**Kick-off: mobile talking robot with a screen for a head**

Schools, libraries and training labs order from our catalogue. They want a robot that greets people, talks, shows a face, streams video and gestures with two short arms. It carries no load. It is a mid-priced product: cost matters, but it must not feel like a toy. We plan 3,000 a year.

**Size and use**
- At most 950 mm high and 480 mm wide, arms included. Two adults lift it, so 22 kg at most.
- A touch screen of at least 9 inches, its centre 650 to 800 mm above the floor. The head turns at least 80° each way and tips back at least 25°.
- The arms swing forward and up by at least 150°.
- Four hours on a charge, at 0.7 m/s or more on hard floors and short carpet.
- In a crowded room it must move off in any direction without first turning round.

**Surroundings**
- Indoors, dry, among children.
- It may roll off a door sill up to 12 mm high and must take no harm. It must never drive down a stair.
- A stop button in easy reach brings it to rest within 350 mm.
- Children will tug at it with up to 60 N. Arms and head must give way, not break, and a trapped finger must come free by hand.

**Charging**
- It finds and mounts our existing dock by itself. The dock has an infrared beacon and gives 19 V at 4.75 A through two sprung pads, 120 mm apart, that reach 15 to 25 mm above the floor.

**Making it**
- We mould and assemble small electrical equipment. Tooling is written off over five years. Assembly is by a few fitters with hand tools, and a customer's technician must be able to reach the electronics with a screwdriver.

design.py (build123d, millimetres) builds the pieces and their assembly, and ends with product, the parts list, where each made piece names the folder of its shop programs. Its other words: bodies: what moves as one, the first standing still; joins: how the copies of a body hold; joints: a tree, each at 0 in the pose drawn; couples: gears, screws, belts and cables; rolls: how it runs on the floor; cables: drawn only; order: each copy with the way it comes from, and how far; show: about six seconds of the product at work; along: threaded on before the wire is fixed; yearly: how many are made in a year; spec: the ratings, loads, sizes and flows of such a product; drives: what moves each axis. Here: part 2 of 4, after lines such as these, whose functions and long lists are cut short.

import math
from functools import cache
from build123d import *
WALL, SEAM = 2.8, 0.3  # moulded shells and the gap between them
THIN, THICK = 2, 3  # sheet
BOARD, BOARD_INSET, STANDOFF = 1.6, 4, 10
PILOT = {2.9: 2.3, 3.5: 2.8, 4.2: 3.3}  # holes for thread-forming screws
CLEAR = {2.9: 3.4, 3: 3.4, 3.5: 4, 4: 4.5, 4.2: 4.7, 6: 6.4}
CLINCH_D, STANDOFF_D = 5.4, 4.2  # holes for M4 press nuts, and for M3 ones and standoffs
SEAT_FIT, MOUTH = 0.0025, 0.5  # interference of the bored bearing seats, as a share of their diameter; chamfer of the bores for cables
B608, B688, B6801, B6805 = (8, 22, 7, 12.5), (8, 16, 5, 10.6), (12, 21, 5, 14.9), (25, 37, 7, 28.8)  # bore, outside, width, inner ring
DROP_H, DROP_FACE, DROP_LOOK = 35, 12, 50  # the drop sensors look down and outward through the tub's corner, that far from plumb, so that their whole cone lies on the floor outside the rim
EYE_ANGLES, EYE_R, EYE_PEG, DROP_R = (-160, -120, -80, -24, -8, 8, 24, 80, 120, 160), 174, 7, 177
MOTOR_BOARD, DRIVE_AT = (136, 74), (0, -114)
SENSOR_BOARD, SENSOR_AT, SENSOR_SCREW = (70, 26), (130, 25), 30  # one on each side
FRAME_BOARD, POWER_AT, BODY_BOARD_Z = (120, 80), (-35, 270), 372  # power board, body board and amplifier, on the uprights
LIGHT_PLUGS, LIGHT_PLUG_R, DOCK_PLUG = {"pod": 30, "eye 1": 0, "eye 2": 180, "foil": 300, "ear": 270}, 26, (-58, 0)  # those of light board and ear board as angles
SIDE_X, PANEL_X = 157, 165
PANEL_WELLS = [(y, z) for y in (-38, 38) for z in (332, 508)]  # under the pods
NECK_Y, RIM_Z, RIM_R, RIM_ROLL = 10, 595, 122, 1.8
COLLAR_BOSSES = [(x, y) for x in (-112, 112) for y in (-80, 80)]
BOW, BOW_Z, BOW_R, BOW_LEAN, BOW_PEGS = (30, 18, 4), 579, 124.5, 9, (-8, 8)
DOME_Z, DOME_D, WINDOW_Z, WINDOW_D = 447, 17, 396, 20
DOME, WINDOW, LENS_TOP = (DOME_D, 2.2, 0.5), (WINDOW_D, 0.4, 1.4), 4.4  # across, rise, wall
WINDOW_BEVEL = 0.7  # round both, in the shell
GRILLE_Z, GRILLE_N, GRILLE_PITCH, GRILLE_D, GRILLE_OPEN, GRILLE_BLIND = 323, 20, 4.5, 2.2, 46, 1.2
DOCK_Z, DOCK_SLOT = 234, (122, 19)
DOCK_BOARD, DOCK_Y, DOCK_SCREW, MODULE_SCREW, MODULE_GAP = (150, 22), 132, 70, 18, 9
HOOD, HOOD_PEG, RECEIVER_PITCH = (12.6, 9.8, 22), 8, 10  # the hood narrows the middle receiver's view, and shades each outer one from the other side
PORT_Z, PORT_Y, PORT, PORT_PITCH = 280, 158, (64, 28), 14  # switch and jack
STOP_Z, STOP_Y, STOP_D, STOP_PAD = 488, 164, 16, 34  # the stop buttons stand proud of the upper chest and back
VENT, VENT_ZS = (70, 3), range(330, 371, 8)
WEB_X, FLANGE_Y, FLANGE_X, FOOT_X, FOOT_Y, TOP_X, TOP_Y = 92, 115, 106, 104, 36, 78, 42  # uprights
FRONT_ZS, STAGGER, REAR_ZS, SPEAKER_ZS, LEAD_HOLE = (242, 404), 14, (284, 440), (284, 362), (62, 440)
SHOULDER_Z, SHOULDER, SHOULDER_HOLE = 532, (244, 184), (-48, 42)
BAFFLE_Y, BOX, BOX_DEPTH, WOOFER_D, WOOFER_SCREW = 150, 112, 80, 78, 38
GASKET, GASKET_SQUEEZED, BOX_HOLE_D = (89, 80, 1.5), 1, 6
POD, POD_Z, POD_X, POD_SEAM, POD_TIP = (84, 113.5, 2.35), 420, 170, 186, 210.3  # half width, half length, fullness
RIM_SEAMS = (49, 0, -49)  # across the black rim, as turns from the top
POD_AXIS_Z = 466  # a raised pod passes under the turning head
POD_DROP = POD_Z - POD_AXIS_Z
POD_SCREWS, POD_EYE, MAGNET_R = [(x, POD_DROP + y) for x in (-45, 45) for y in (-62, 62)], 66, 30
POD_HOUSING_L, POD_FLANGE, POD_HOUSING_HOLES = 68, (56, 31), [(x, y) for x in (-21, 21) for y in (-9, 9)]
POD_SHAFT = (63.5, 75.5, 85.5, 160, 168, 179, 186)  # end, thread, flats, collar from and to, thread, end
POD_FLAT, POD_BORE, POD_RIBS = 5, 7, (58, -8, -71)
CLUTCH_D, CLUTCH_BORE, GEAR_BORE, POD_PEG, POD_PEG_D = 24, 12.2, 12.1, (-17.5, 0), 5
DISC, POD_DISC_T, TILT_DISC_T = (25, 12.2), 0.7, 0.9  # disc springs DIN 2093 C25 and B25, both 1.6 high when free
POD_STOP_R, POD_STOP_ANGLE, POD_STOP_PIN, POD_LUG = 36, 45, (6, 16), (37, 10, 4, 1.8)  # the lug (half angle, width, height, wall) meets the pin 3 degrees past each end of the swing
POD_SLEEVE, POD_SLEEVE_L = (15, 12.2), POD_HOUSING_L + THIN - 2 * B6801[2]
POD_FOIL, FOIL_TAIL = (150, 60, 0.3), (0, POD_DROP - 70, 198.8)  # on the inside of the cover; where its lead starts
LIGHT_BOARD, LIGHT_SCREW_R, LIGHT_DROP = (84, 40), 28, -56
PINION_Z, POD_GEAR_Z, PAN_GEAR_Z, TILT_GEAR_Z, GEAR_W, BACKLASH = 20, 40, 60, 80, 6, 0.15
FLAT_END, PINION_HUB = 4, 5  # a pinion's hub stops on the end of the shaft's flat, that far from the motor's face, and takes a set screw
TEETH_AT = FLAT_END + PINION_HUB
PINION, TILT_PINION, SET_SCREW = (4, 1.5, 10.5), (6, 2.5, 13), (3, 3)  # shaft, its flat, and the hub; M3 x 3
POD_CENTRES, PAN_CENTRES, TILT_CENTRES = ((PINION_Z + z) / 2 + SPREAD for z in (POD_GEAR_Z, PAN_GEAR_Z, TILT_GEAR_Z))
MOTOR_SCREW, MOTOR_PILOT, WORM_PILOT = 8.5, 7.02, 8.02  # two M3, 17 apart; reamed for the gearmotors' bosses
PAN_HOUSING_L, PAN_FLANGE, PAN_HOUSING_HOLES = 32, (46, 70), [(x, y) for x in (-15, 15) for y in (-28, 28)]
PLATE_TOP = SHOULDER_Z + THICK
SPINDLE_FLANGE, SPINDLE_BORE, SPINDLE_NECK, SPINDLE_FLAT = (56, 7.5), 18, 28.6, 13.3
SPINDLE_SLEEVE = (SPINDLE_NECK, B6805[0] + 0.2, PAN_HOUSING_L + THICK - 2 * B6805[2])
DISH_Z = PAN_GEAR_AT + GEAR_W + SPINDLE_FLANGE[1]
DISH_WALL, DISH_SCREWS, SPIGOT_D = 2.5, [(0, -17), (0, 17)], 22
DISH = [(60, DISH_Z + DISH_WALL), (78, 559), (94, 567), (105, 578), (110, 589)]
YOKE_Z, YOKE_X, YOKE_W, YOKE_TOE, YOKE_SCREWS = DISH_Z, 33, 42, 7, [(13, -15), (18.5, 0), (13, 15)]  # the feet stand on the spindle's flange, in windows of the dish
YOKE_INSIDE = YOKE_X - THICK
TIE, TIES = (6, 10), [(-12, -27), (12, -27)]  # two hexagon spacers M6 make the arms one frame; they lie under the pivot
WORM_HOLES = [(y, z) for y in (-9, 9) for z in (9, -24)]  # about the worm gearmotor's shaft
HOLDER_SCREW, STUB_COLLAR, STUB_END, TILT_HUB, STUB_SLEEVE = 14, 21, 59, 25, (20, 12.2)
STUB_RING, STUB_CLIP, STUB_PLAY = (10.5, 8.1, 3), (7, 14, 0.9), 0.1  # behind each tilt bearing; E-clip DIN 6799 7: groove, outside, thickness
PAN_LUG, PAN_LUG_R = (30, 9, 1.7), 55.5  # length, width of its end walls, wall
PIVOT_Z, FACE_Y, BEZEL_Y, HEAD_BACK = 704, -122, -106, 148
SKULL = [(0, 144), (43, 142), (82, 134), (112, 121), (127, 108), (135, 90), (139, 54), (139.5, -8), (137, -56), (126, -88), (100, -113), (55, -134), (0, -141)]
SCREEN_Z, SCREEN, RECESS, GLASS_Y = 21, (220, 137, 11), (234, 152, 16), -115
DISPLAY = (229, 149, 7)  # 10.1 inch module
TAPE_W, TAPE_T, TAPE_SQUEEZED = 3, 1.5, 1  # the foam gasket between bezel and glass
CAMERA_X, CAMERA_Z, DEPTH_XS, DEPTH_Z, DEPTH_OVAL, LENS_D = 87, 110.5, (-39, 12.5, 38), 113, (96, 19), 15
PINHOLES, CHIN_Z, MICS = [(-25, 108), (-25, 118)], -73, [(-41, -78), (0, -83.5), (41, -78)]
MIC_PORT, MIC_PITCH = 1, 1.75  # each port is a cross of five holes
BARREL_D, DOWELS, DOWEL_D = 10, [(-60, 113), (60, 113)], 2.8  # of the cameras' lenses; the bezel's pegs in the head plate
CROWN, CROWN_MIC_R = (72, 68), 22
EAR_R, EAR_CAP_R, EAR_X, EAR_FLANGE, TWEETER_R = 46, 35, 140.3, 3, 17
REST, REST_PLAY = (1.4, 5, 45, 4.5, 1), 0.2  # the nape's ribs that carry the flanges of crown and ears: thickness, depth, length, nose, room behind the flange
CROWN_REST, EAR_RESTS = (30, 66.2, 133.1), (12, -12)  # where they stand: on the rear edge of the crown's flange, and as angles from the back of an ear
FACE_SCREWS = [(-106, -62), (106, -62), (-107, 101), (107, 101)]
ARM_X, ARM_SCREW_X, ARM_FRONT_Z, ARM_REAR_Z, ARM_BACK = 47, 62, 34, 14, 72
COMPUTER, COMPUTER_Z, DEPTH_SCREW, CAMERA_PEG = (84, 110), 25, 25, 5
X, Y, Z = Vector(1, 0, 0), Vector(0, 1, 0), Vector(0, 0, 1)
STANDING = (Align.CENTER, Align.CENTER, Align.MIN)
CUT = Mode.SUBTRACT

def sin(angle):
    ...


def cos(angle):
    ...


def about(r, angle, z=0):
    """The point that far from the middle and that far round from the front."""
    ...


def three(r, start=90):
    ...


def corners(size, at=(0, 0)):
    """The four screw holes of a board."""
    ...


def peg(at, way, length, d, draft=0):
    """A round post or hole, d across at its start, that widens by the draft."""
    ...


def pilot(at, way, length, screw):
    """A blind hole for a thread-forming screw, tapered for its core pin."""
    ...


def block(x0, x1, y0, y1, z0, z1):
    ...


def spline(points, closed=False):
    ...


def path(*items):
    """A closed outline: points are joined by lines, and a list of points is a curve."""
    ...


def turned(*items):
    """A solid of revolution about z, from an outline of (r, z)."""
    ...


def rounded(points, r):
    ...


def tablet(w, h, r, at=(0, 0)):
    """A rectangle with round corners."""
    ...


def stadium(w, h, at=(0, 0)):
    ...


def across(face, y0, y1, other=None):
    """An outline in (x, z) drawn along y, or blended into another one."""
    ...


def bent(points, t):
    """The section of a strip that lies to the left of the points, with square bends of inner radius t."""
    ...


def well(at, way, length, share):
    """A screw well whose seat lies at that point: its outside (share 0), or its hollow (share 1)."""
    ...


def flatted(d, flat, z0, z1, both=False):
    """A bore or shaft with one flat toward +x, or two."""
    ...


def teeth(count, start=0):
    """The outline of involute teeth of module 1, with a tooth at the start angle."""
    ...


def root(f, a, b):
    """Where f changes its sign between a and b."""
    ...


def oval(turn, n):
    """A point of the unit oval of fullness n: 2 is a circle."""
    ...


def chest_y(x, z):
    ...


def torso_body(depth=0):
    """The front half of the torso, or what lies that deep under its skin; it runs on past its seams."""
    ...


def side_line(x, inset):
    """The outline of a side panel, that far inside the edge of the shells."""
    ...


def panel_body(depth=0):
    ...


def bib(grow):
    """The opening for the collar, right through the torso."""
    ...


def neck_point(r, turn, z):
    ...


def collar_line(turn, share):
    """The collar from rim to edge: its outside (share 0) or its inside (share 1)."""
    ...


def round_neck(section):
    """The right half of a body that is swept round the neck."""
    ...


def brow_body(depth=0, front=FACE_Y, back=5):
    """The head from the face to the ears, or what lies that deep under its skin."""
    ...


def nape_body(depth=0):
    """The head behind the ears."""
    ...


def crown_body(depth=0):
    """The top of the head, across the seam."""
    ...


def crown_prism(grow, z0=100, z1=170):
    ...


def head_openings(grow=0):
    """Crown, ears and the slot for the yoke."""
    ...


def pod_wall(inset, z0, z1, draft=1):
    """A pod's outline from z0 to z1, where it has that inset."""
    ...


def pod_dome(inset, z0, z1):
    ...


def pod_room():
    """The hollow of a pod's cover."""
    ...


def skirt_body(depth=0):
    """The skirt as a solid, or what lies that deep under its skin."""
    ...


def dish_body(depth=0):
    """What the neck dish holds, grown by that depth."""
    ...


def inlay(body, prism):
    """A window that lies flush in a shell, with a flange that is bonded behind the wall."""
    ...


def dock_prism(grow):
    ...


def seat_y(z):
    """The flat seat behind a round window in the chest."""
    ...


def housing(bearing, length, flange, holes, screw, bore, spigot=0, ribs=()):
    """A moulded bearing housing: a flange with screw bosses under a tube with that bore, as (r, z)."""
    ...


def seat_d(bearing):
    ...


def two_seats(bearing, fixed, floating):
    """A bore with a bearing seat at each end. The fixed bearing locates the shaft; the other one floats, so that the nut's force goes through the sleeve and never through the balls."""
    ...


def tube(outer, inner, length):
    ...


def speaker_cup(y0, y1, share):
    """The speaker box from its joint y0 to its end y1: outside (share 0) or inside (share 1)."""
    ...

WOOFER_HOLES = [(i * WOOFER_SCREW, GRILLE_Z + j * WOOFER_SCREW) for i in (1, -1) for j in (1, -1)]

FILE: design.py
def make_speaker_back():
    with BuildPart() as back:
        add(speaker_cup(-FLANGE_Y, BOX_DEPTH - FLANGE_Y, 0))
        add([speaker_cup(-FLANGE_Y, BOX_DEPTH - FLANGE_Y, 1), peg((0, BOX_DEPTH - FLANGE_Y, GRILLE_Z), -Y, 5, BOX_HOLE_D)], mode=CUT)
    return back.part


def make_woofer_gasket():
    return tube(*GASKET)


# ---------------------------------------------------------------- torso shells
@cache
def torso_half():
    with BuildPart() as half:
        add(torso_body() & block(-SIDE_X, SIDE_X, -200, -SEAM / 2, 0, 700))
        add(torso_body(WALL), mode=CUT)
        add([bib(0.4), skirt_body(-0.5)], mode=CUT)
    return half.part


def shell_bosses(spots, screw):
    """Bosses from each (x, y, z) to the shell's wall, and their holes."""
    return ([peg(p, -Y, 60, 2 * screw - 0.4, 0.5) & torso_body(WALL / 2) for p in spots],
            [pilot(p, -Y, p[1] - chest_y(p[0], p[2]) - 3.2, screw) for p in spots])


def window_seat(z, d):
    """A ring inside the shell with a flat face for a window's flange, and the window's hole with its bevel."""
    hole = peg((0, seat_y(z) + 1, z), -Y, 12, d + 0.1) + peg((0, chest_y(0, z) + WINDOW_BEVEL, z), -Y, 3, d + 0.1, 45)
    return peg((0, seat_y(z), z), -Y, 6, d + 5) & torso_body(WALL / 2), hole


def module_spots(z):
    return [(x, seat_y(z) + MODULE_GAP, z) for x in (-MODULE_SCREW, MODULE_SCREW)]


FRONT_SPOTS = [(way * FLANGE_X, -FLANGE_Y, z + own) for way, own in ((1, 0), (-1, STAGGER)) for z in FRONT_ZS]
DOCK_SPOTS = [(x, -DOCK_Y, DOCK_Z) for x in (-DOCK_SCREW, DOCK_SCREW)]
REAR_SPOTS = [(x, -FLANGE_Y, z) for x in (-FLANGE_X, FLANGE_X) for z in REAR_ZS]


def grille():
    """Holes right through before the woofer, and blind ones in the corners."""
    steps = [GRILLE_PITCH * (k - (GRILLE_N - 1) / 2) for k in range(GRILLE_N)]
    return [peg((x, chest_y(x, GRILLE_Z + z) + (4 if math.hypot(x, z) < GRILLE_OPEN else GRILLE_BLIND), GRILLE_Z + z), -Y, 6, GRILLE_D) for x in steps for z in steps]


def make_front_shell():
    features = [shell_bosses(FRONT_SPOTS, 4.2), shell_bosses(module_spots(DOME_Z) + module_spots(WINDOW_Z) + DOCK_SPOTS, 2.9)]
    seats = [window_seat(DOME_Z, DOME_D), window_seat(WINDOW_Z, WINDOW_D)]
    with BuildPart() as shell:
        add(torso_half())
        add([boss for bosses, _ in features for boss in bosses] + [seat for seat, _ in seats] + [stop_pad(0) - torso_body(WALL / 2)])
        add([hole for _, holes in features for hole in holes] + [hole for _, hole in seats] + [dock_prism(0), stop_pad(1)], mode=CUT)
        add([*grille(), peg((0, -STOP_Y - 1, STOP_Z), Y, 4, STOP_D + 0.2)], mode=CUT)
    return shell.part


def port_pocket(share):
    """The recess for switch and jack: its outside (share 0) or its hollow (share 1)."""
    size = lambda grow: tablet(PORT[0] + 2 * grow, PORT[1] + 2 * grow, 6 + grow, (0, PORT_Z))
    return across(size(2.4 * (1 - share)), -PORT_Y + 2 * (1 - share), -PORT_Y - 40, size(2.4 * (1 - share) + 2))


def stop_pad(share):
    """The pad for the stop button: its outside (share 0) or its hollow (share 1)."""
    return peg((0, 2 * share - STOP_Y, STOP_Z), Y, 24, STOP_PAD - 5 * share, 3)


def make_rear_shell():  # drawn like the front shell and turned round; its dock window guides the robot backward onto the charger
    bosses, holes = shell_bosses(module_spots(DOME_Z) + module_spots(WINDOW_Z) + DOCK_SPOTS, 2.9)
    seat, window = window_seat(DOME_Z, DOME_D)
    with BuildPart() as shell:
        add(torso_half())
        add([*bosses, seat, stop_pad(0) - torso_body(WALL / 2), port_pocket(0) & torso_body(WALL / 2), *(well(p, -Y, 60, 0) & torso_body(WALL / 2) for p in REAR_SPOTS)])
        add([*holes, window, dock_prism(0), stop_pad(1), port_pocket(1), *(well(p, -Y, 60, 1) for p in REAR_SPOTS)], mode=CUT)
        add([peg(p, -Y, 4, CLEAR[4]) for p in REAR_SPOTS] + [across(stadium(*VENT, (0, z)), -180, -160) for z in VENT_ZS], mode=CUT)
        add([block(PORT_PITCH - 9.5, PORT_PITCH + 9.5, -PORT_Y - 1, -PORT_Y + 3, PORT_Z - 6.35, PORT_Z + 6.35),  # rocker switch 19 x 12.7
             peg((0, -STOP_Y - 1, STOP_Z), Y, 4, STOP_D + 0.2), peg((-PORT_PITCH, -PORT_Y - 1, PORT_Z), Y, 4, 8.2)], mode=CUT)
    return shell.part


POD_STOPS = [(POD_STOP_R * sin(a), POD_STOP_R * cos(a)) for a in (POD_STOP_ANGLE, -POD_STOP_ANGLE)]  # the pin stands in the rear one
PIN_DEPTH = POD_STOP_PIN[1] - POD_LUG[2]


def make_side_panel():
    seats, stops = [(WEB_X, y, z) for y, z in PANEL_WELLS], [Vector(PANEL_X, y, POD_AXIS_Z + z) for y, z in POD_STOPS]
    lip = lambda inset, lean: Solid.make_loft([side_line(SIDE_X - 3, inset + lean), side_line(PANEL_X - 2.4, inset)], True)
    with BuildPart() as panel:
        add(panel_body())
        add(panel_body(WALL), mode=CUT)
        add(lip(8, 0.15) - lip(9.8, -0.15))  # lies inside the shells
        add([well(p, X, PANEL_X - WEB_X - 1, 0) for p in seats] + [peg(p - X * (PIN_DEPTH + 2), X, PIN_DEPTH + 1, POD_STOP_PIN[0] + 4.4, 1) for p in stops])
        add([well(p, X, 80, 1) for p in seats] + [peg(p, -X, PIN_DEPTH, POD_STOP_PIN[0] - 0.08) for p in stops], mode=CUT)
        add([peg(p, X, 4, CLEAR[4]) for p in seats] + [peg((SIDE_X, 0, POD_AXIS_Z), X, 10, 17)] + [peg(p, -X, MOUTH, POD_STOP_PIN[0] + 2 * MOUTH, -50) for p in stops], mode=CUT)
    return panel.part


def under_collar(turn):
    """A section of all that lies under the middle of the collar's wall."""
    line = collar_line(turn, 0.5)
    return path(line, line[-1] - Z * 30, neck_point(80, turn, line[-1].Z - 30), neck_point(80, turn, RIM_Z))


def collar_section(turn):
    """The collar's wall with its rolled rim."""
    outer, inner = collar_line(turn, 0), collar_line(turn, 1)
    outside = spline(outer)
    start = root(lambda u: RIM_Z - RIM_ROLL - (outside @ u).Z, 0, 0.3)
    crest, roll = neck_point(RIM_R - RIM_ROLL, turn, RIM_Z), outside @ start
    return Wire([Edge.make_spline([crest, roll], [about(1, turn), outside % start]), outside.trim(start, 1), Edge.make_line(outer[-1], inner[-1]), spline(inner[::-1]), Edge.make_line(inner[0], crest)])


BOW_PLACE = Pos(0, NECK_Y - BOW_R, BOW_Z) * Rot(90 - BOW_LEAN, 0, 0)


def make_collar(drilled=True):
    feet = [(x, y, PLATE_TOP) for x, y in COLLAR_BOSSES if x > 0]
    room = round_neck(under_collar)
    with BuildPart() as collar:
        add(round_neck(collar_section))
        bosses = [peg(p, Z, 50, 7.6, 0.5) & room for p in feet]
        add(bosses)
        add([pilot(p, Z, boss.bounding_box().size.Z - 6, 4.2) for p, boss in zip(feet, bosses)], mode=CUT)
        mirror(about=Plane.YZ)
        if drilled:
            add([BOW_PLACE * peg((x, 0, 1), -Z, 7, 3) for x in BOW_PEGS], mode=CUT)
    return collar.part


def make_bow_tie():
    w, h, t = BOW
    with BuildPart() as bow:
        extrude(rounded([(0, -3.6), (w / 2, -h / 2 - 1.3), (w / 2, h / 2 + 1.3), (0, 3.6), (-w / 2, h / 2 + 1.3), (-w / 2, -h / 2 - 1.3)], 3), t, Z, taper=4)
        fillet(bow.edges().group_by(Axis.Z)[-1], 1.5)
        add([peg((x, 0, 1), -Z, 4.5, 2.85) for x in BOW_PEGS])
    return bow.part


def lens(d, rise, wall):
    """A round window on its flange, with a skirt by which the sensor's board traps it; z = 0 is the seat in the shell."""
    r, top = d / 2 - 0.03, LENS_TOP
    with BuildPart() as part:
        with BuildSketch(Plane.XZ):
            with BuildLine():
                Polyline((r - wall, top - wall), (r - wall + 0.25, -MODULE_GAP), (r + 0.2, -MODULE_GAP), (r + 0.35, -1.2), (r + 2.4, -1.2), (r + 2.4, 0), (r, 0), (r - 0.08, top))
                RadiusArc((r - 0.08, top), (0.5, top + rise), -(r * r + rise * rise) / (2 * rise))
                Polyline((0.5, top + rise), (0, top + rise), (0, top + rise - wall), (0.5, top + rise - wall))
                RadiusArc((0.5, top + rise - wall), (r - wall, top - wall), (r * r + rise * rise) / (2 * rise))
            make_face()
        revolve(axis=Axis.Z)
    return part.part


def make_chest_window():
    return lens(*WINDOW)


def make_dock_window():
    with BuildPart() as window:
        add(inlay(torso_body, dock_prism))
    return window.part


def make_dock_hood():
    outer, inner, length = HOOD
    with BuildPart() as hood:
        extrude(tablet(outer + 0.6, 2 * HOOD_PEG + 4, 3), 1.5, Z)
        add([peg((0, 0, 0), Z, length, outer, -0.6), *(peg((0, y, 0), -Z, BOARD, 2) for y in (-HOOD_PEG, HOOD_PEG))])
        add(peg((0, 0, 0), Z, length, inner, -0.6), mode=CUT)
    return hood.part


# ---------------------------------------------------------------- pods; z runs outward along the axis, y up
def make_pod_housing():  # seats for two 6801 bearings
    with BuildPart() as part:
        add(housing(B6801, POD_HOUSING_L, POD_FLANGE, POD_HOUSING_HOLES, 2.9, two_seats(B6801, POD_HOUSING_L, -THIN), THIN, ((0, 26),)))
        add(peg((*POD_PEG, 0), -Z, THIN, POD_PEG_D, -0.6))  # clocks it on the upright
    return part.part


def hollow(line, bore):
    """A turned shaft with a bore for cables, chamfered at both mouths."""
    r, z0, z1 = bore / 2, line[0][1], line[-1][1]
    return turned((r, z0 + MOUTH), (r + MOUTH, z0), *line, (r + MOUTH, z1), (r, z1 - MOUTH))


def pod_shaft_line():
    end, _, _, inside, outside, _, tip = POD_SHAFT
    return [(5.3, end), (6, end + 0.7), (6, inside), (7.4, inside), (7.4, outside), (6, outside), (6, tip - 0.7), (5.3, tip)]


def make_pod_shaft():  # M12 x 1 at both ends
    end, _, flats, _, outside, _, tip = POD_SHAFT
    with BuildPart() as shaft:
        add(hollow(pod_shaft_line(), POD_BORE))
        add([block(POD_FLAT, 7, -7, 7, end, flats), block(POD_FLAT, 6.5, -7, 7, outside, tip)], mode=CUT)
    return shaft.part


POD_SPACER_L = TEETH_AT - 2 * THIN


def make_pod_spacer():
    return tube(*POD_SLEEVE, POD_SPACER_L)


def make_pod_sleeve():  # between the inner rings
    return tube(*POD_SLEEVE, POD_SLEEVE_L)


def make_clutch_plate():
    with BuildPart() as plate:
        Cylinder(CLUTCH_D / 2, THIN, align=STANDING)
        add(flatted(CLUTCH_BORE, POD_FLAT + 0.1, 0, THIN), mode=CUT)
    return plate.part


def groove(inner, outer, z0, z1):
    """Coring in a moulded wheel, from its face z0 to its floor z1."""
    return turned((inner, z0), (outer, z0), (outer - 0.1, z1), (inner + 0.1, z1))


def make_pod_gear():  # it slips between the clutch plates when the pod is forced
    with BuildPart() as gear:
        extrude(teeth(POD_GEAR_Z, -90), GEAR_W, Z)
        add([peg((0, 0, 0), Z, GEAR_W, GEAR_BORE), groove(8, 9.6, GEAR_W, 2.6), groove(11.8, POD_GEAR_Z / 2 - 3.8, GEAR_W, 2.6)], mode=CUT)
    return gear.part


def pinion(bore, flat, hub, tapped):
    with BuildPart() as part:
        extrude(teeth(PINION_Z, 180 / PINION_Z), GEAR_W, Z)
        add(peg((0, 0, 0), -Z, PINION_HUB, hub))
        add(flatted(bore + 0.04, flat + 0.02, -PINION_HUB, GEAR_W), mode=CUT)
        if tapped:
            add(peg((flat, 0, -PINION_HUB / 2), X, hub, SET_SCREW[0]), mode=CUT)
    return part.part


def make_pinion(tapped=True):  # on the 4 mm shaft of a 25 mm gearmotor; it comes off for the motor's screws
    return pinion(*PINION, tapped)


def make_tilt_pinion(tapped=True):  # on the 6 mm shaft of the worm gearmotor
    return pinion(*TILT_PINION, tapped)


POD_FLOOR = POD_X + 2.5
POD_LIGHT_Z = POD_FLOOR + 9
POD_LIGHT_SCREWS = [(x, LIGHT_DROP + y) for x, y in three(LIGHT_SCREW_R)]
POD_EYES = [Pos(way * POD_EYE, POD_DROP, POD_FLOOR) * Rot(0, 0, 90 * way) for way in (1, -1)]


def pod_lug():
    """The end stop on a pod's inner face, toward its tip: two radial walls and the arc between them."""
    half, width, height, wall = POD_LUG
    top, r = POD_X - height, POD_STOP_R
    section = Face(Plane.XZ * path((r - wall / 2, POD_X), (r + wall / 2, POD_X), (r + wall / 2 - 0.1, top), (r - wall / 2 + 0.1, top)))
    arc = Rot(0, 0, -89 - half) * Solid.revolve(section, 2 * half - 2, Axis.Z)
    ends = [Pos(0, 0, POD_X) * Rot(0, 0, side * half - 90) * tablet(width, wall, 0.5, (r, -side * wall / 2)) for side in (1, -1)]
    return arc + [Solid.extrude_taper(end, Z * -height, 1) for end in ends]


def rim_seam(turn):
    """A shallow groove across the rim, that far round from the top."""
    (half, long, n), ends = POD, []
    for z in (POD_X - 1, POD_SEAM + 1):
        inset, (s, c) = (POD_SEAM - z) * math.tan(math.radians(1.5)) - 0.2, oval(turn, n)
        ends.append(Vector((half - inset) * s, POD_DROP + (long - inset) * c, z))
    return peg(ends[0], ends[1] - ends[0], (ends[1] - ends[0]).length, 1)

def make_pod_backing():
    _, _, _, _, hub, nut, _ = POD_SHAFT
    with BuildPart() as backing:
        add(pod_wall(0, POD_X, POD_SEAM, 1.5))
        add(pod_wall(2.5, POD_FLOOR, POD_SEAM + 0.5, 1.5), mode=CUT)
        add([rim_seam(turn) for turn in RIM_SEAMS], mode=CUT)
        add([peg((0, 0, hub), Z, 3, 18), peg((0, 0, nut), -Z, nut - POD_FLOOR + 1, 18, 1), pod_lug()])
        web = lambda t, z: Wire.make_polygon([(7, -t, z), (90, -t, z), (90, t, z), (7, t, z)])
        rib = Solid.make_loft([web(0.8, POD_FLOOR - 0.5), web(0.65, nut)], True)
        add([(Rot(0, 0, turn) * rib) & pod_wall(1.2, POD_X, POD_SEAM, 1.5) for a in POD_RIBS for turn in (a, 180 - a)])
        add([peg((*p, POD_LIGHT_Z), -Z, 10, 5.8, 1) for p in POD_LIGHT_SCREWS] + [peg((0, MAGNET_R, POD_FLOOR - 1), Z, 3, 9.4)])
        add([pilot((*p, POD_LIGHT_Z), -Z, 9.2, 2.9) for p in POD_LIGHT_SCREWS] + [peg((0, MAGNET_R, POD_FLOOR - 1), Z, 4, 6.2)], mode=CUT)
        add([flatted(12.2, POD_FLAT + 0.05, hub, nut), *(peg((*p, POD_X), Z, 3, CLEAR[2.9]) for p in POD_SCREWS)], mode=CUT)
        add([place * peg((x, 0, 1), -Z, 4, CLEAR[3]) for place in POD_EYES for x in (0, EYE_PEG)], mode=CUT)
    return backing.part


def make_pod_cover():
    room = pod_room()
    with BuildPart() as cover:
        add([pod_dome(0, POD_SEAM + 1, POD_TIP), pod_wall(0, POD_SEAM, POD_SEAM + 1, 0), pod_wall(2.7, POD_SEAM - 2.2, POD_SEAM, 1)])
        add([room, pod_wall(4.2, POD_SEAM - 3, POD_SEAM + 0.6, -1)], mode=CUT)
        posts = [peg((*p, POD_FLOOR), Z, 40, 5.8, 0.6) - (block(-99, 99, -199, 99, POD_SEAM + 2, 250) - Pos(0, 0, 1.2) * room) for p in POD_SCREWS]
        add(posts)
        add([pilot((*p, POD_FLOOR), Z, post.bounding_box().size.Z - 3.5, 2.9) for p, post in zip(POD_SCREWS, posts)], mode=CUT)
    return cover.part


# ---------------------------------------------------------------- neck; the origin lies on the pan axis
def make_pan_housing():  # seats for two 6805 bearings
    return housing(B6805, PAN_HOUSING_L, PAN_FLANGE, PAN_HOUSING_HOLES, 2.9, two_seats(B6805, -THICK, PAN_HOUSING_L), THICK, ((90, 33),))


PAN_BOTTOM = SHOULDER_Z - PAN_HOUSING_L
SPINDLE = [(11.6, PAN_BOTTOM - 9), (12.5, PAN_BOTTOM - 8.1), (12.5, PLATE_TOP), (SPINDLE_NECK / 2 - 0.4, PLATE_TOP), (SPINDLE_NECK / 2, PLATE_TOP + 0.4),
           (SPINDLE_NECK / 2, DISH_Z - SPINDLE_FLANGE[1]), (SPINDLE_FLANGE[0] / 2, DISH_Z - SPINDLE_FLANGE[1]), (SPINDLE_FLANGE[0] / 2, DISH_Z),
           (SPIGOT_D / 2, DISH_Z), (SPIGOT_D / 2, YOKE_Z + THICK - MOUTH), (SPIGOT_D / 2 - MOUTH, YOKE_Z + THICK)]
YOKE_HOLES = [(side * x, y) for side in (1, -1) for x, y in YOKE_SCREWS]
PAN_MAGNET, PAN_GEAR_SCREWS, PAN_CORING = (-21.5, 0), [(0, -22.5), (0, 22.5)], 3.2


def make_spindle():  # M25 x 1.5 for a KM5 lock nut
    with BuildPart() as spindle:
        add(hollow(SPINDLE, SPINDLE_BORE))
        add(block(SPINDLE_FLAT, 16, -16, 16, PLATE_TOP, DISH_Z - SPINDLE_FLANGE[1]), mode=CUT)
        add([peg((*p, DISH_Z), -Z, SPINDLE_FLANGE[1], d) for spots, d in ((YOKE_HOLES, 4), (PAN_GEAR_SCREWS + DISH_SCREWS, 3)) for p in spots], mode=CUT)
    return spindle.part


def make_spindle_sleeve():  # between the inner rings
    return tube(*SPINDLE_SLEEVE)


def make_pan_gear():  # it slips over the flat and is screwed to the spindle's flange, which shuts the magnet's pocket
    with BuildPart() as gear:
        extrude(teeth(PAN_GEAR_Z), GEAR_W, Z)
        add(groove(SPINDLE_NECK / 2 + 2.6, PAN_GEAR_Z / 2 - 3.8, 0, PAN_CORING) - peg((*PAN_MAGNET, 0), Z, 4, 10), mode=CUT)
        add([flatted(SPINDLE_NECK + 0.12, SPINDLE_FLAT + 0.06, 0, GEAR_W), peg((*PAN_MAGNET, GEAR_W), -Z, 3.2, 6.2), *(peg((*p, 0), Z, GEAR_W, CLEAR[3]) for p in PAN_GEAR_SCREWS)], mode=CUT)
    return gear.part


def pan_lug():
    """The end stop under the neck dish: two end walls and the web between them."""
    long, wide, wall = PAN_LUG
    section = lambda x, w, h, grow, z: (Pos(x, -PAN_LUG_R, z) * tablet(w + 2 * grow, h + 2 * grow, 0.5)).outer_wire()
    walls = [(0, long - wall, wall), *((side * (long - wall) / 2, wall, wide) for side in (1, -1))]
    return [Solid.make_loft([section(*size, 0, PLATE_TOP + 1), section(*size, 0.2, DISH_Z + 0.5)], True) for size in walls]


def make_neck_dish():
    r, z = DISH[-1]
    with BuildPart() as dish:
        add(dish_body(DISH_WALL) & block(-130, 130, -130, 130, 0, z))
        add(peg((0, 0, z - DISH_WALL), Z, DISH_WALL, 2 * (RIM_R - 3.3)))
        add(pan_lug())
        add([dish_body(), peg((0, 0, DISH_Z), Z, 3, SPIGOT_D + 0.3), *(peg((*p, DISH_Z), Z, 3, CLEAR[3]) for p in DISH_SCREWS)], mode=CUT)
        window = tablet(YOKE_X - YOKE_TOE + 0.8, YOKE_W + 0.8, 0.8, ((YOKE_X + YOKE_TOE) / 2, 0))  # for a foot of the yoke
        add([Solid.extrude(Pos(0, 0, DISH_Z) * Rot(0, 0, a) * window, Z * 3) for a in (0, 180)], mode=CUT)
    return dish.part


def make_yoke_arm():  # the spindle's spigot locates its foot
    half, shaft = YOKE_W / 2, PIVOT_Z - TILT_CENTRES
    with BuildPart() as arm:
        add(across(bent([(YOKE_TOE, YOKE_Z), (YOKE_X, YOKE_Z), (YOKE_X, PIVOT_Z)], THICK), -half, half))
        add(peg((YOKE_INSIDE, 0, PIVOT_Z), X, THICK, YOKE_W))
        holes = ([(0, PIVOT_Z, 12.5), (0, shaft, WORM_PILOT)] + [(y, PIVOT_Z, CLEAR[2.9]) for y in (-HOLDER_SCREW, HOLDER_SCREW)] + [(y, shaft + z, CLEAR[3]) for y, z in WORM_HOLES]
                 + [(0, PIVOT_Z + z, 3.5) for z in (-HOLDER_SCREW, HOLDER_SCREW)] + [(y, PIVOT_Z + z, CLEAR[TIE[0]]) for y, z in TIES])
        add([peg((YOKE_INSIDE, y, z), X, THICK, d) for y, z, d in holes] + [peg((*p, YOKE_Z), Z, THICK, CLEAR[4]) for p in YOKE_SCREWS], mode=CUT)
        add(peg((0, 0, YOKE_Z), Z, THICK, SPIGOT_D + 0.3), mode=CUT)
    return arm.part


def make_tilt_holder():  # seat for a 688 bearing
    r, w = seat_d(B688) / 2, B688[2]
    with BuildPart() as holder:
        Cylinder(HOLDER_SCREW + 5, 3, align=STANDING)
        add([peg((0, 0, w + 2.5), -Z, w, 2 * r + 5, 1), *(peg((x, 0, 8), -Z, 7, 6.6, 1) for x in (-HOLDER_SCREW + 0.4, HOLDER_SCREW - 0.4))])
        add([peg((0, y, -2.5), Z, 3, 3.2) for y in (-HOLDER_SCREW, HOLDER_SCREW)])
        add([turned((0, 0), (r + 0.4, 0), (r, 0.4), (r, w), (r - 1.5, w), (r - 1.5, 9), (0, 9)), *(peg((x, 0, 0), Z, 8, PILOT[2.9]) for x in (-HOLDER_SCREW, HOLDER_SCREW))], mode=CUT)
    return holder.part


TILT_GEAR_AT = YOKE_INSIDE + TEETH_AT
TILT_HUB_L = ARM_X - TILT_GEAR_AT
STUB_RING_AT = YOKE_INSIDE - B688[2] - STUB_RING[2]
STUB_GROOVE = (STUB_RING_AT - STUB_CLIP[2] - STUB_PLAY, STUB_RING_AT)
STUB_TIP = STUB_GROOVE[0] - 2
STUB = [(3.49, STUB_TIP), (3.99, STUB_TIP + 0.5), (3.99, YOKE_INSIDE), (4.8, YOKE_INSIDE), (5.2, YOKE_INSIDE + 0.4), (5.2, TILT_GEAR_AT - 3),
        (STUB_COLLAR / 2, TILT_GEAR_AT - 3), (STUB_COLLAR / 2, TILT_GEAR_AT), (6, TILT_GEAR_AT), (6, STUB_END - 0.7), (5.3, STUB_END)]
STUB_FLAT = TILT_GEAR_AT + GEAR_W


def make_tilt_stub():  # a slip fit in the 688 bearing, where a ring and an E-clip keep it; M12 x 1, with a flat that keys it in the head arm
    with BuildPart() as stub:
        add(turned((0, STUB_TIP), *STUB, (0, STUB_END)))
        add(turned(*((r, z) for r, zs in ((STUB_CLIP[0] / 2, STUB_GROOVE), (5, STUB_GROOVE[::-1])) for z in zs)), mode=CUT)
        add(block(POD_FLAT, 7, -7, 7, STUB_FLAT, STUB_END), mode=CUT)
    return stub.part


def make_stub_ring():  # between the bearing's inner ring and the E-clip
    return tube(*STUB_RING)


def make_stub_spacer():  # in the gear's place on the idle side
    return tube(*STUB_SLEEVE, TILT_HUB_L)


def make_tilt_gear():  # it slips between the stub's collar and the head arm when the head is forced or meets a finger
    with BuildPart() as gear:
        extrude(teeth(TILT_GEAR_Z, -90), GEAR_W, Z)
        add(groove(TILT_HUB / 2 - 1, TILT_GEAR_Z / 2 - 3.8, GEAR_W, 2.6), mode=CUT)
        add(peg((0, 0, TILT_HUB_L), -Z, TILT_HUB_L - 1, TILT_HUB, 1))
        add([peg((0, 0, 0), Z, TILT_HUB_L, GEAR_BORE), groove(8.2, 10.2, TILT_HUB_L, 2.6)], mode=CUT)
    return gear.part


# ---------------------------------------------------------------- head; the origin is its pivot
HEAD_PLATE_Y = GLASS_Y + DISPLAY[2]
HEAD_STUDS = [(x, z) for x in (-ARM_SCREW_X, ARM_SCREW_X) for z in (-ARM_FRONT_Z, ARM_FRONT_Z)]
HEAD_POSTS = corners(COMPUTER, (0, COMPUTER_Z))
CAMERA_SPOTS = [(-CAMERA_X, CAMERA_Z), (CAMERA_X, CAMERA_Z), (0, CHIN_Z), (-DEPTH_SCREW, DEPTH_Z), (DEPTH_SCREW, DEPTH_Z)]
NAPE_SPOTS = [(x, ARM_BACK, z) for x in (-ARM_SCREW_X, ARM_SCREW_X) for z in (-ARM_REAR_Z, ARM_REAR_Z)]


def make_head_arm():
    tip = ARM_SCREW_X + 10
    side = [(BEZEL_Y - 1, 44), (BEZEL_Y + 12, 44), (0, 36), (ARM_BACK - 12, 24), (ARM_BACK + 1, 24)]
    with BuildPart() as arm:
        extrude(Plane.XY.offset(-44) * bent([(tip, ARM_BACK), (ARM_X, ARM_BACK), (ARM_X, BEZEL_Y), (tip, BEZEL_Y)], THIN), 88, Z)
        extrude(Plane.YZ.offset(ARM_X - 1) * Face(path(*side, *((y, -z) for y, z in side[::-1]))), 30, X, mode=Mode.INTERSECT)
        add([OUTWARD[0] * flatted(CLUTCH_BORE, POD_FLAT + 0.1, ARM_X, ARM_X + THIN), peg((ARM_X, -60, 0), X, THIN, 26)], mode=CUT)
        add([peg((x, BEZEL_Y, z), Y, THIN, CLEAR[4]) for x, z in HEAD_STUDS if x > 0] + [peg(p, -Y, THIN, CLINCH_D) for p in NAPE_SPOTS if p[0] > 0], mode=CUT)
    return arm.part


def make_head_plate():  # it backs the display and carries cameras and computer
    side = [(20, -81), (60, -70), (114, -70), (114, 106), (93, 118), (40, 123)]
    with BuildPart() as plate:
        add(across(rounded(side + [(-x, z) for x, z in side[::-1]], 5), HEAD_PLATE_Y, BEZEL_Y))
        holes = [(p, CLEAR[2.9]) for p in FACE_SCREWS + CAMERA_SPOTS] + [(p, 4) for p in HEAD_STUDS] + [(p, STANDOFF_D) for p in HEAD_POSTS]
        holes += [((x + CAMERA_PEG, z), 2.2) for x, z in CAMERA_SPOTS[:3]] + [(DOWELS[0], DOWEL_D + 0.3)]
        add(across(stadium(DOWEL_D + 3.2, DOWEL_D + 0.3, DOWELS[1]), HEAD_PLATE_Y, BEZEL_Y), mode=CUT)
        add([peg((x, HEAD_PLATE_Y, z), Y, THIN, d) for (x, z), d in holes], mode=CUT)
        add([across(stadium(w, 10, at), HEAD_PLATE_Y, BEZEL_Y) for w, at in ((60, (0, -46)), (40, (-66, 100)), (40, (66, 100)), (30, (0, 100)), (24, (-26, -64)), (24, (26, -64)))], mode=CUT)
    return plate.part


LENSES = [(-CAMERA_X, FACE_Y + 0.8, CAMERA_Z), *((x, FACE_Y + 1.4, DEPTH_Z) for x in DEPTH_XS), (CAMERA_X, FACE_Y + 0.8, CAMERA_Z)]
LENS_T, SEAT_Y = 1, GLASS_Y - TAPE_SQUEEZED
MIC_HOLES = [(x + i * MIC_PITCH, z + j * MIC_PITCH) for x, z in MICS for i, j in ((0, 0), (1, 0), (-1, 0), (0, 1), (0, -1))]
DISPLAY_STOPS = [(i * x, SCREEN_Z + j * z) for x, z in ((DISPLAY[0] / 2 + 1.7, 40), (40, DISPLAY[1] / 2 + 1.7)) for i in (1, -1) for j in (1, -1)]


def screen(size, grow=0):
    return tablet(size[0] + 2 * grow, size[1] + 2 * grow, size[2] + grow, (0, SCREEN_Z))


def make_bezel():
    sunk = lambda grow: stadium(DEPTH_OVAL[0] + 2 * grow, DEPTH_OVAL[1] + 2 * grow, (0, DEPTH_Z))
    with BuildPart() as bezel:
        add(brow_body(0, FACE_Y, BEZEL_Y - 0.1))
        fillet(bezel.faces().sort_by(Axis.Y)[0].edges(), 3)
        add(brow_body(WALL, FACE_Y + WALL, BEZEL_Y + 2), mode=CUT)
        add([across(screen(RECESS, 1.2), FACE_Y + 2, SEAT_Y, screen(SCREEN, TAPE_W)), across(sunk(1), FACE_Y + 2, FACE_Y + 4.2)])
        add([across(screen(RECESS), FACE_Y, SEAT_Y - 0.8, screen(SCREEN)), across(screen(SCREEN), SEAT_Y - 0.8, SEAT_Y), across(sunk(0), FACE_Y, FACE_Y + 1.4, sunk(-1))], mode=CUT)
        add([peg((x, HEAD_PLATE_Y, z), -Y, HEAD_PLATE_Y - FACE_Y - 2, 5.8, 1) for x, z in FACE_SCREWS])
        add([peg((x, GLASS_Y + 4, z), -Y, GLASS_Y + 2 - FACE_Y, 2.6, 1) for x, z in DISPLAY_STOPS])
        add([peg((x, BEZEL_Y - 0.8, z), way, length, DOWEL_D, draft) for x, z in DOWELS for way, length, draft in ((-Y, BEZEL_Y - FACE_Y - 3, 1), (Y, 0.7, -30))])
        add([pilot((x, HEAD_PLATE_Y, z), -Y, HEAD_PLATE_Y - FACE_Y - 2.2, 2.9) for x, z in FACE_SCREWS], mode=CUT)
        add([peg((x, y + LENS_T, z), -Y, 4, LENS_D + 0.3) for x, y, z in LENSES] + [peg(p, Y, 5, LENS_D - 3) for p in LENSES], mode=CUT)
        add([peg((x, FACE_Y + 0.8, CAMERA_Z), -Y, 1, LENS_D + 0.3, 60) for x in (-CAMERA_X, CAMERA_X)] + [peg((0, FACE_Y + 1.6, CHIN_Z), -Y, 2, 5, 50)], mode=CUT)
        add([peg((x, FACE_Y, z), Y, 5, d) for spots, d in ((PINHOLES, 3.5), (MIC_HOLES, MIC_PORT), ([(0, CHIN_Z)], 5)) for x, z in spots], mode=CUT)
    return bezel.part


def make_display_gasket():
    with BuildPart() as gasket:
        extrude(screen(SCREEN, TAPE_W) - screen(SCREEN), TAPE_T, Z)
    return gasket.part


def make_lens():
    with BuildPart() as disc:
        Cylinder(LENS_D / 2, LENS_T, align=STANDING)
    return disc.part


def make_brow_shell():
    lugs = [across(tablet(36, 11, 5, (x + math.copysign(12.5, x), z)), BEZEL_Y, BEZEL_Y + 2.5) & brow_body(WALL / 2) for x, z in FACE_SCREWS]
    with BuildPart() as shell:
        add(brow_body() & block(-150, 150, BEZEL_Y, -0.1, -150, 150))
        add(brow_body(1.5) & block(-150, 150, -1, 2.5, -150, 150))  # lip
        add(brow_body(WALL), mode=CUT)
        add(lugs)
        add(head_openings() + [peg((x, BEZEL_Y, z), Y, 2.5, CLEAR[2.9]) for x, z in FACE_SCREWS], mode=CUT)
    return shell.part


def rest():
    """A drafted rib along y, whose nose slides under a flange with a lead-in; the flange's rear edge lies at the origin."""
    t, depth, long, nose, room = REST
    seat = (room, -REST_PLAY)
    side = Face(path((-nose, -depth), (long, -depth - 1), (long, depth), (room, depth), seat, (-nose / 3, -REST_PLAY - 0.05), (-nose, -nose / 3)))
    side = side.fillet_2d(0.7, [side.vertices().sort_by_distance(seat)[0]])
    plan = Face(path((-t / 2, -nose), (t / 2, -nose), (t / 2 + 0.5, long), (-t / 2 - 0.5, long)))
    return Solid.extrude(Plane.YZ.offset(-t) * side, X * 2 * t) & Solid.extrude(Plane.XY.offset(-2 * depth) * plan, Z * 4 * depth)


def make_nape_shell():
    (x, y, z), r = CROWN_REST, EAR_R + EAR_FLANGE
    rests = [Pos(side * x, y, z) for side in (1, -1)] + [Pos(side * EAR_FOOT, r * cos(a), r * sin(a)) * Rot(0, 90 * side, 0) for side in (1, -1) for a in EAR_RESTS]
    with BuildPart() as shell:
        add(nape_body() & block(-150, 150, 0.1, 200, -150, 150))
        add(nape_body(1.3) & block(-150, 150, -1, 2.8, -150, 150), mode=CUT)
        add(nape_body(WALL), mode=CUT)
        add([well(p, Y, 90, 0) & nape_body(WALL / 2) for p in NAPE_SPOTS])
        add([well(p, Y, 90, 1) for p in NAPE_SPOTS] + head_openings(), mode=CUT)
        add([place * rest() & nape_body(WALL / 2) for place in rests])
        add([peg(p, Y, 4, CLEAR[4]) for p in NAPE_SPOTS] + [across(stadium(*VENT, (0, z)), 120, 160) for z in range(20, 53, 8)], mode=CUT)
    return shell.part


MIC_ARRAY_Z = SKULL[0][1] - 12
MIC_ARRAY_SCREWS = [(-26, 0), (26, 0)]


def make_crown():
    with BuildPart() as crown:
        add(inlay(crown_body, crown_prism))
        add([peg((*p, MIC_ARRAY_Z), Z, 12, 5.8, 1) & crown_body(1.2) for p in MIC_ARRAY_SCREWS])
        add([pilot((*p, MIC_ARRAY_Z), Z, 8.4, 2.9) for p in MIC_ARRAY_SCREWS], mode=CUT)
        add([peg(about(CROWN_MIC_R, a, MIC_ARRAY_Z), Z, 20, 1.2) for a in range(45, 360, 90)], mode=CUT)  # microphone ports
    return crown.part


EAR_SEAT, EAR_FLOOR, EAR_FOOT, EAR_LIGHT = EAR_X - 2.2, EAR_X - 4.6, EAR_X - 11.3, EAR_X - 12


def make_ear_ring():
    r, cap = EAR_R - 0.15, EAR_CAP_R + 0.2
    with BuildPart() as ear:
        add(turned((TWEETER_R + 0.5, EAR_FLOOR), (cap + 2, EAR_FLOOR), (cap + 2, EAR_SEAT), (r - 2.4, EAR_SEAT), (r - 2.2, EAR_FOOT), (r + EAR_FLANGE, EAR_FOOT), (r + EAR_FLANGE, EAR_X - 9.3),
                   (r, EAR_X - 9.3), (r - 0.1, EAR_X - 1), (r - 1.1, EAR_X), (cap, EAR_X), (cap, EAR_SEAT), (TWEETER_R + 0.5, EAR_SEAT)))
        add([peg((*p, EAR_LIGHT), Z, EAR_FLOOR - EAR_LIGHT + 1, 5.8, 1) for p in three(LIGHT_SCREW_R)])
        add([peg((*p, EAR_LIGHT), Z, 12, PILOT[2.9]) for p in three(LIGHT_SCREW_R)], mode=CUT)
    return ear.part


def make_ear_cap():
    with BuildPart() as cap:
        Cylinder(EAR_CAP_R, EAR_X - EAR_SEAT, align=STANDING)
        chamfer(cap.edges().sort_by(Axis.Z)[-1], 0.8)
        for r, count in ((0, 1), (5.5, 6), (11, 12)):
            with PolarLocations(r, count):
                Hole(1.2)
    return cap.part


# ---------------------------------------------------------------- circuit boards
def board(size, holes):
    with BuildPart() as part:
        with BuildSketch():
            RectangleRounded(*size, 2)
            with Locations(*holes):
                Circle(1.6, mode=CUT)
        extrude(amount=BOARD)
    return part.part


def make_power_board():
    return board(FRAME_BOARD, corners(FRAME_BOARD))


def make_motor_board():
    return board(MOTOR_BOARD, corners(MOTOR_BOARD))


def make_sensor_board():
    return board(SENSOR_BOARD, [(-SENSOR_SCREW, 0), (SENSOR_SCREW, 0)])


def make_body_board():
    return board(FRAME_BOARD, corners(FRAME_BOARD))


def make_dock_board():
    with BuildPart() as part:
        add(board(DOCK_BOARD, [(-DOCK_SCREW, 0), (DOCK_SCREW, 0)]))
        add([peg((0, y, 0), Z, BOARD, 2.2) for y in (-HOOD_PEG, HOOD_PEG)], mode=CUT)
    return part.part


def light_plug(name):
    return LIGHT_PLUG_R * cos(LIGHT_PLUGS[name]), LIGHT_PLUG_R * sin(LIGHT_PLUGS[name])


def make_light_board():
    with BuildPart() as part:
        add(tube(*LIGHT_BOARD, BOARD))
        add([peg((*p, 0), Z, BOARD, 3.2) for p in three(LIGHT_SCREW_R)], mode=CUT)
    return part.part


def make_ear_board():  # the light board's outline
    return make_light_board()


# ---------------------------------------------------------------- bought parts
HEADS = {2.9: (5.5, 2.4), 3: (5.6, 2.4), 3.5: (6.6, 2.9), 4: (8, 3.1), 4.2: (8, 3.5)}
WASHER, CLIP_OFFSET = (9, 4.3, 0.8), 10


@cache
def pan_screw(d, length):
    """ISO 7045, or a thread-forming screw."""
    (w, h), point = HEADS[d], 0.12 * d if d in (3, 4) else 0.8 * d
    tip = d / 2 - point if d in (3, 4) else 0.1 * d
    with BuildPart() as screw:
        add(turned((0, -length), (tip, -length), (d / 2, point - length), (d / 2, 0), (w / 2, 0), (w / 2, 0.5 * h), (0.31 * w, h), (0, h)))
        add([block(-a, a, -b, b, 0.45 * h, h) for a, b in ((0.26 * w, 0.06 * w), (0.06 * w, 0.26 * w))], mode=CUT)
    return screw.part


def washer_screw():
    """ISO 10644: a pan head screw M4 x 8 with its captive washer."""
    return Pos(0, 0, WASHER[2]) * pan_screw(4, 8) + peg((0, 0, 0), Z, WASHER[2], WASHER[0])


def countersunk_screw():
    return turned((0, -8), (1.2, -8), (1.5, -7.7), (1.5, -1.86), (3.36, 0), (0, 0))


def disc_spring(t, height):
    """Its outer rim stands on z = 0."""
    outer, inner = DISC
    return turned((outer / 2, 0), (outer / 2, t), (inner / 2 + 0.5, height), (inner / 2, height), (inner / 2, height - t), (outer / 2 - 0.5, 0))


def nut(d, flats, height, collar=0):
    with BuildPart() as part:
        with BuildSketch():
            RegularPolygon(flats / 2, 6, major_radius=False)
        extrude(amount=height)
        if collar:
            Cylinder(0.45 * flats, height + collar, align=STANDING)
        Hole(d / 2)
    return part.part


def press_nut(d=4, shank=CLINCH_D, body=7.9):
    return turned((d / 2, -0.9), (shank / 2, -0.9), (shank / 2, 0), (body / 2, 0), (body / 2, d / 2), (d / 2, d / 2))


def cap_screw():
    with BuildPart() as screw:
        add(turned((0, -6), (1.55, -6), (2, -5.5), (2, 0), (3.5, 0), (3.5, 3.6), (3.15, 4), (0, 4)))
        with BuildSketch(Plane.XY.offset(1.8)):
            RegularPolygon(1.5, 6, major_radius=False)
        extrude(amount=3, mode=CUT)
    return screw.part


def button_screw():
    """ISO 7380, M6 x 12."""
    with BuildPart() as screw:
        add(turned((0, -12), (2.4, -12), (3, -11.4), (3, 0), (5.25, 0), [(5.25, 0.5), (4.2, 2.1), (2.1, 3.3)], (0, 3.3)))
        with BuildSketch(Plane.XY.offset(1.2)):
            RegularPolygon(2, 6, major_radius=False)
        extrude(amount=3, mode=CUT)
    return screw.part


def set_screw(length=SET_SCREW[1]):
    d = SET_SCREW[0]
    with BuildPart() as screw:
        add(turned((0, -length), (1.15, -length), (d / 2, 0.36 - length), (d / 2, 0), (0, 0)))
        with BuildSketch():
            RegularPolygon(0.75, 6, major_radius=False)
        extrude(amount=-1.2, mode=CUT)
    return screw.part


def e_clip():
    """DIN 6799; its mouth opens toward -y."""
    groove, outside, t = STUB_CLIP
    return tube(outside, groove, t) - block(-0.42 * groove, 0.42 * groove, -outside, 0, 0, t)


def loom_clip():
    """A ring for a loom along z, on a pad that is stuck to the face x = 0."""
    with BuildPart() as clip:
        add([block(0, 2, -9, 9, -9, 9), block(1, 5, -3, 3, -3, 3), peg((CLIP_OFFSET, 0, -3), Z, 6, 12.4)])
        add(peg((CLIP_OFFSET, 0, -3), Z, 6, 10), mode=CUT)
    return clip.part


def stud():
    return peg((0, 0, 0), Z, 10, 4)


def lock_nut():
    with BuildPart() as part:
        add(turned((12.5, -7), (19, -7), (19, -2), (16, -0.5), (14.4, -0.5), (14.4, 0), (12.5, 0)))
        add([Rot(0, 0, a) * block(17, 20, -2.5, 2.5, -7, 0) for a in range(0, 360, 90)], mode=CUT)
    return part.part


def inner_ring(bearing):
    return tube(bearing[3], bearing[0], bearing[2])


def outer_ring(bearing):
    return tube(bearing[1], bearing[3] + 0.5, bearing[2])


def gearmotor(d, lengths, boss, shaft, holes):
    """Gearhead, motor and encoder behind the face z = 0."""
    with BuildPart() as case:
        for k, length in enumerate(lengths):
            add(peg((0, 0, -sum(lengths[:k])), -Z, length, d * (1, 0.94, 0.9)[k]))
        add(peg((0, 0, 0), Z, boss[1], boss[0]))
        add([peg((0, 0, -10), Z, 20, shaft + 0.1), *(peg((*p, 0), -Z, 5, 3) for p in holes)], mode=CUT)
    return case.part


def worm_gearmotor():
    with BuildPart() as case:
        extrude(tablet(32, 46, 3, (0, -8)), 25, -Z)
        add([peg((0, -31, -12.7), -Y, 31, 24.4), peg((0, -62, -12.7), -Y, 10, 22), peg((0, 0, 0), Z, 2, 8)])
        add([peg((0, 0, -10), Z, 20, 6.1), *(peg((*p, 0), -Z, 5, 3) for p in WORM_HOLES)], mode=CUT)
    return case.part


def output_shaft(d, length, flat_end):
    with BuildPart() as shaft:
        add(peg((0, 0, -9.95), Z, length + 9.95, d))
        add(block(d / 2 - 0.5, d, -d, d, flat_end, length), mode=CUT)
    return shaft.part


def eye(side, lens_at, looks):
    """An infrared sensor with that side view, and with one M3 hole and a peg in its foot."""
    with BuildPart() as sensor:
        extrude(Plane.YZ * Face(path((-6, 0), (6, 0), *side)), 11, both=True)
        add([peg((EYE_PEG, 0, 0), -Z, 2.4, 3.1), *(peg(Vector(lens_at) + X * x - looks, looks, 2, 7) for x in (-5.5, 5.5))])
        add(peg((0, 0, 0), Z, 5, 3), mode=CUT)
    return sensor.part


def drop_sensor():
    back, rise = DROP_FACE * cos(DROP_LOOK), DROP_FACE * sin(DROP_LOOK)
    return eye([(6, DROP_H - rise), (6 - back, DROP_H), (-6, DROP_H)], (0, 6 - back / 2, DROP_H - rise / 2), Y * sin(DROP_LOOK) + Z * cos(DROP_LOOK))

def module(size, holes, parts):
    """A bought circuit board with its larger parts, as (w, h, height, x, y)."""
    with BuildPart() as unit:
        add(board(size, holes))
        add([block(x - w / 2, x + w / 2, y - h / 2, y + h / 2, BOARD, BOARD + t) for w, h, t, x, y in parts])
    return unit.part


def camera(d, lens_d, reach):
    """A round module with one M3 hole, and a peg that keeps its picture upright."""
    return turned((1.5, 0), (d / 2, 0), (d / 2, 10.5), (lens_d / 2, 10.5), (lens_d / 2, reach), (0, reach), (0, 5), (1.5, 5)) + peg((CAMERA_PEG, 0, 1), -Z, 2.8, 1.9)


def depth_camera():
    with BuildPart() as unit:
        extrude(stadium(94, 15), 9.3, Z)
        add([peg((x, 0, 9), Z, 2.3, BARREL_D) for x in DEPTH_XS])
        add([peg((x, 0, 0), Z, 5, 3) for x in (-DEPTH_SCREW, DEPTH_SCREW)], mode=CUT)
    return unit.part


def microphone_array():
    with BuildPart() as unit:
        add(peg((0, 0, 0), -Z, BOARD, 62))
        add([peg(about(CROWN_MIC_R, a), Z, 8.4, 5) for a in range(45, 360, 90)])
        add([peg((*p, 0), -Z, BOARD, 3.2) for p in MIC_ARRAY_SCREWS], mode=CUT)
    return unit.part


def crown_foil():
    return (crown_body(WALL - 0.38) & crown_prism(-8)) - crown_prism(-32) - crown_body(WALL - 0.1)


def pod_foil():
    long, wide, t = POD_FOIL
    patch = Solid.extrude(Pos(0, POD_DROP, POD_SEAM + 2) * Rot(0, 0, 90) * stadium(long, wide), Z * 40)
    return (Pos(0, 0, -0.02) * pod_room() & patch) - Pos(0, 0, -t) * pod_room()


def woofer():
    with BuildPart() as unit:
        extrude(tablet(2 * WOOFER_SCREW + 14, 2 * WOOFER_SCREW + 14, 7), 3, Z)
        add(turned((0, -45), (30, -45), (30, -26), (22, -26), (WOOFER_D / 2, -4), (WOOFER_D / 2, 0), (0, 0)))
        add([turned((0, -8), (10, -12), (35, 3), (0, 3)), *(peg((x, z - GRILLE_Z, 0), Z, 3, CLEAR[2.9]) for x, z in WOOFER_HOLES)], mode=CUT)
    return unit.part


def rocker_switch():
    with BuildPart() as switch:
        add([block(-3.9, 3.9, -2.4, 2.4, -17.1, -11), block(-9.5, 9.5, -6.35, 6.35, -11, 0), block(-10.5, 10.5, -7.5, 7.5, 0, 2)])
        add(across(Face(path((-8.3, 2), (8.3, 2), (8.3, 5.1), (-8.3, 3.1))), -5, 5))
    return switch.part


def stop_button():
    return turned((0, -24), (6.5, -24), (6.5, -12), (STOP_D / 2, -12), (STOP_D / 2, 0), (9.5, 0), (9.5, 3), (7, 3), (7, 7), (15, 7), (15, 10), (11, 13.5), (0, 15))


def jack():
    return turned((0, -13), (3.25, -13), (3.25, -8), (4, -8), (4, 0), (5, 0), (5, 2), (2.85, 2), (2.85, -7), (1, -7), (1, 0), (0, 0))


def grommet(d, t):
    """For a hole of that diameter in a sheet from z = 0 to t."""
    r = d / 2
    return turned((r - 1.5, -1.5), (r + 1, -1.5), (r + 1, 0), (r, 0), (r, t), (r + 2, t), (r + 2, t + 1.5), (r - 1.5, t + 1.5))


def slab(w, h, t):
    return block(-w / 2, w / 2, -h / 2, h / 2, 0, t)
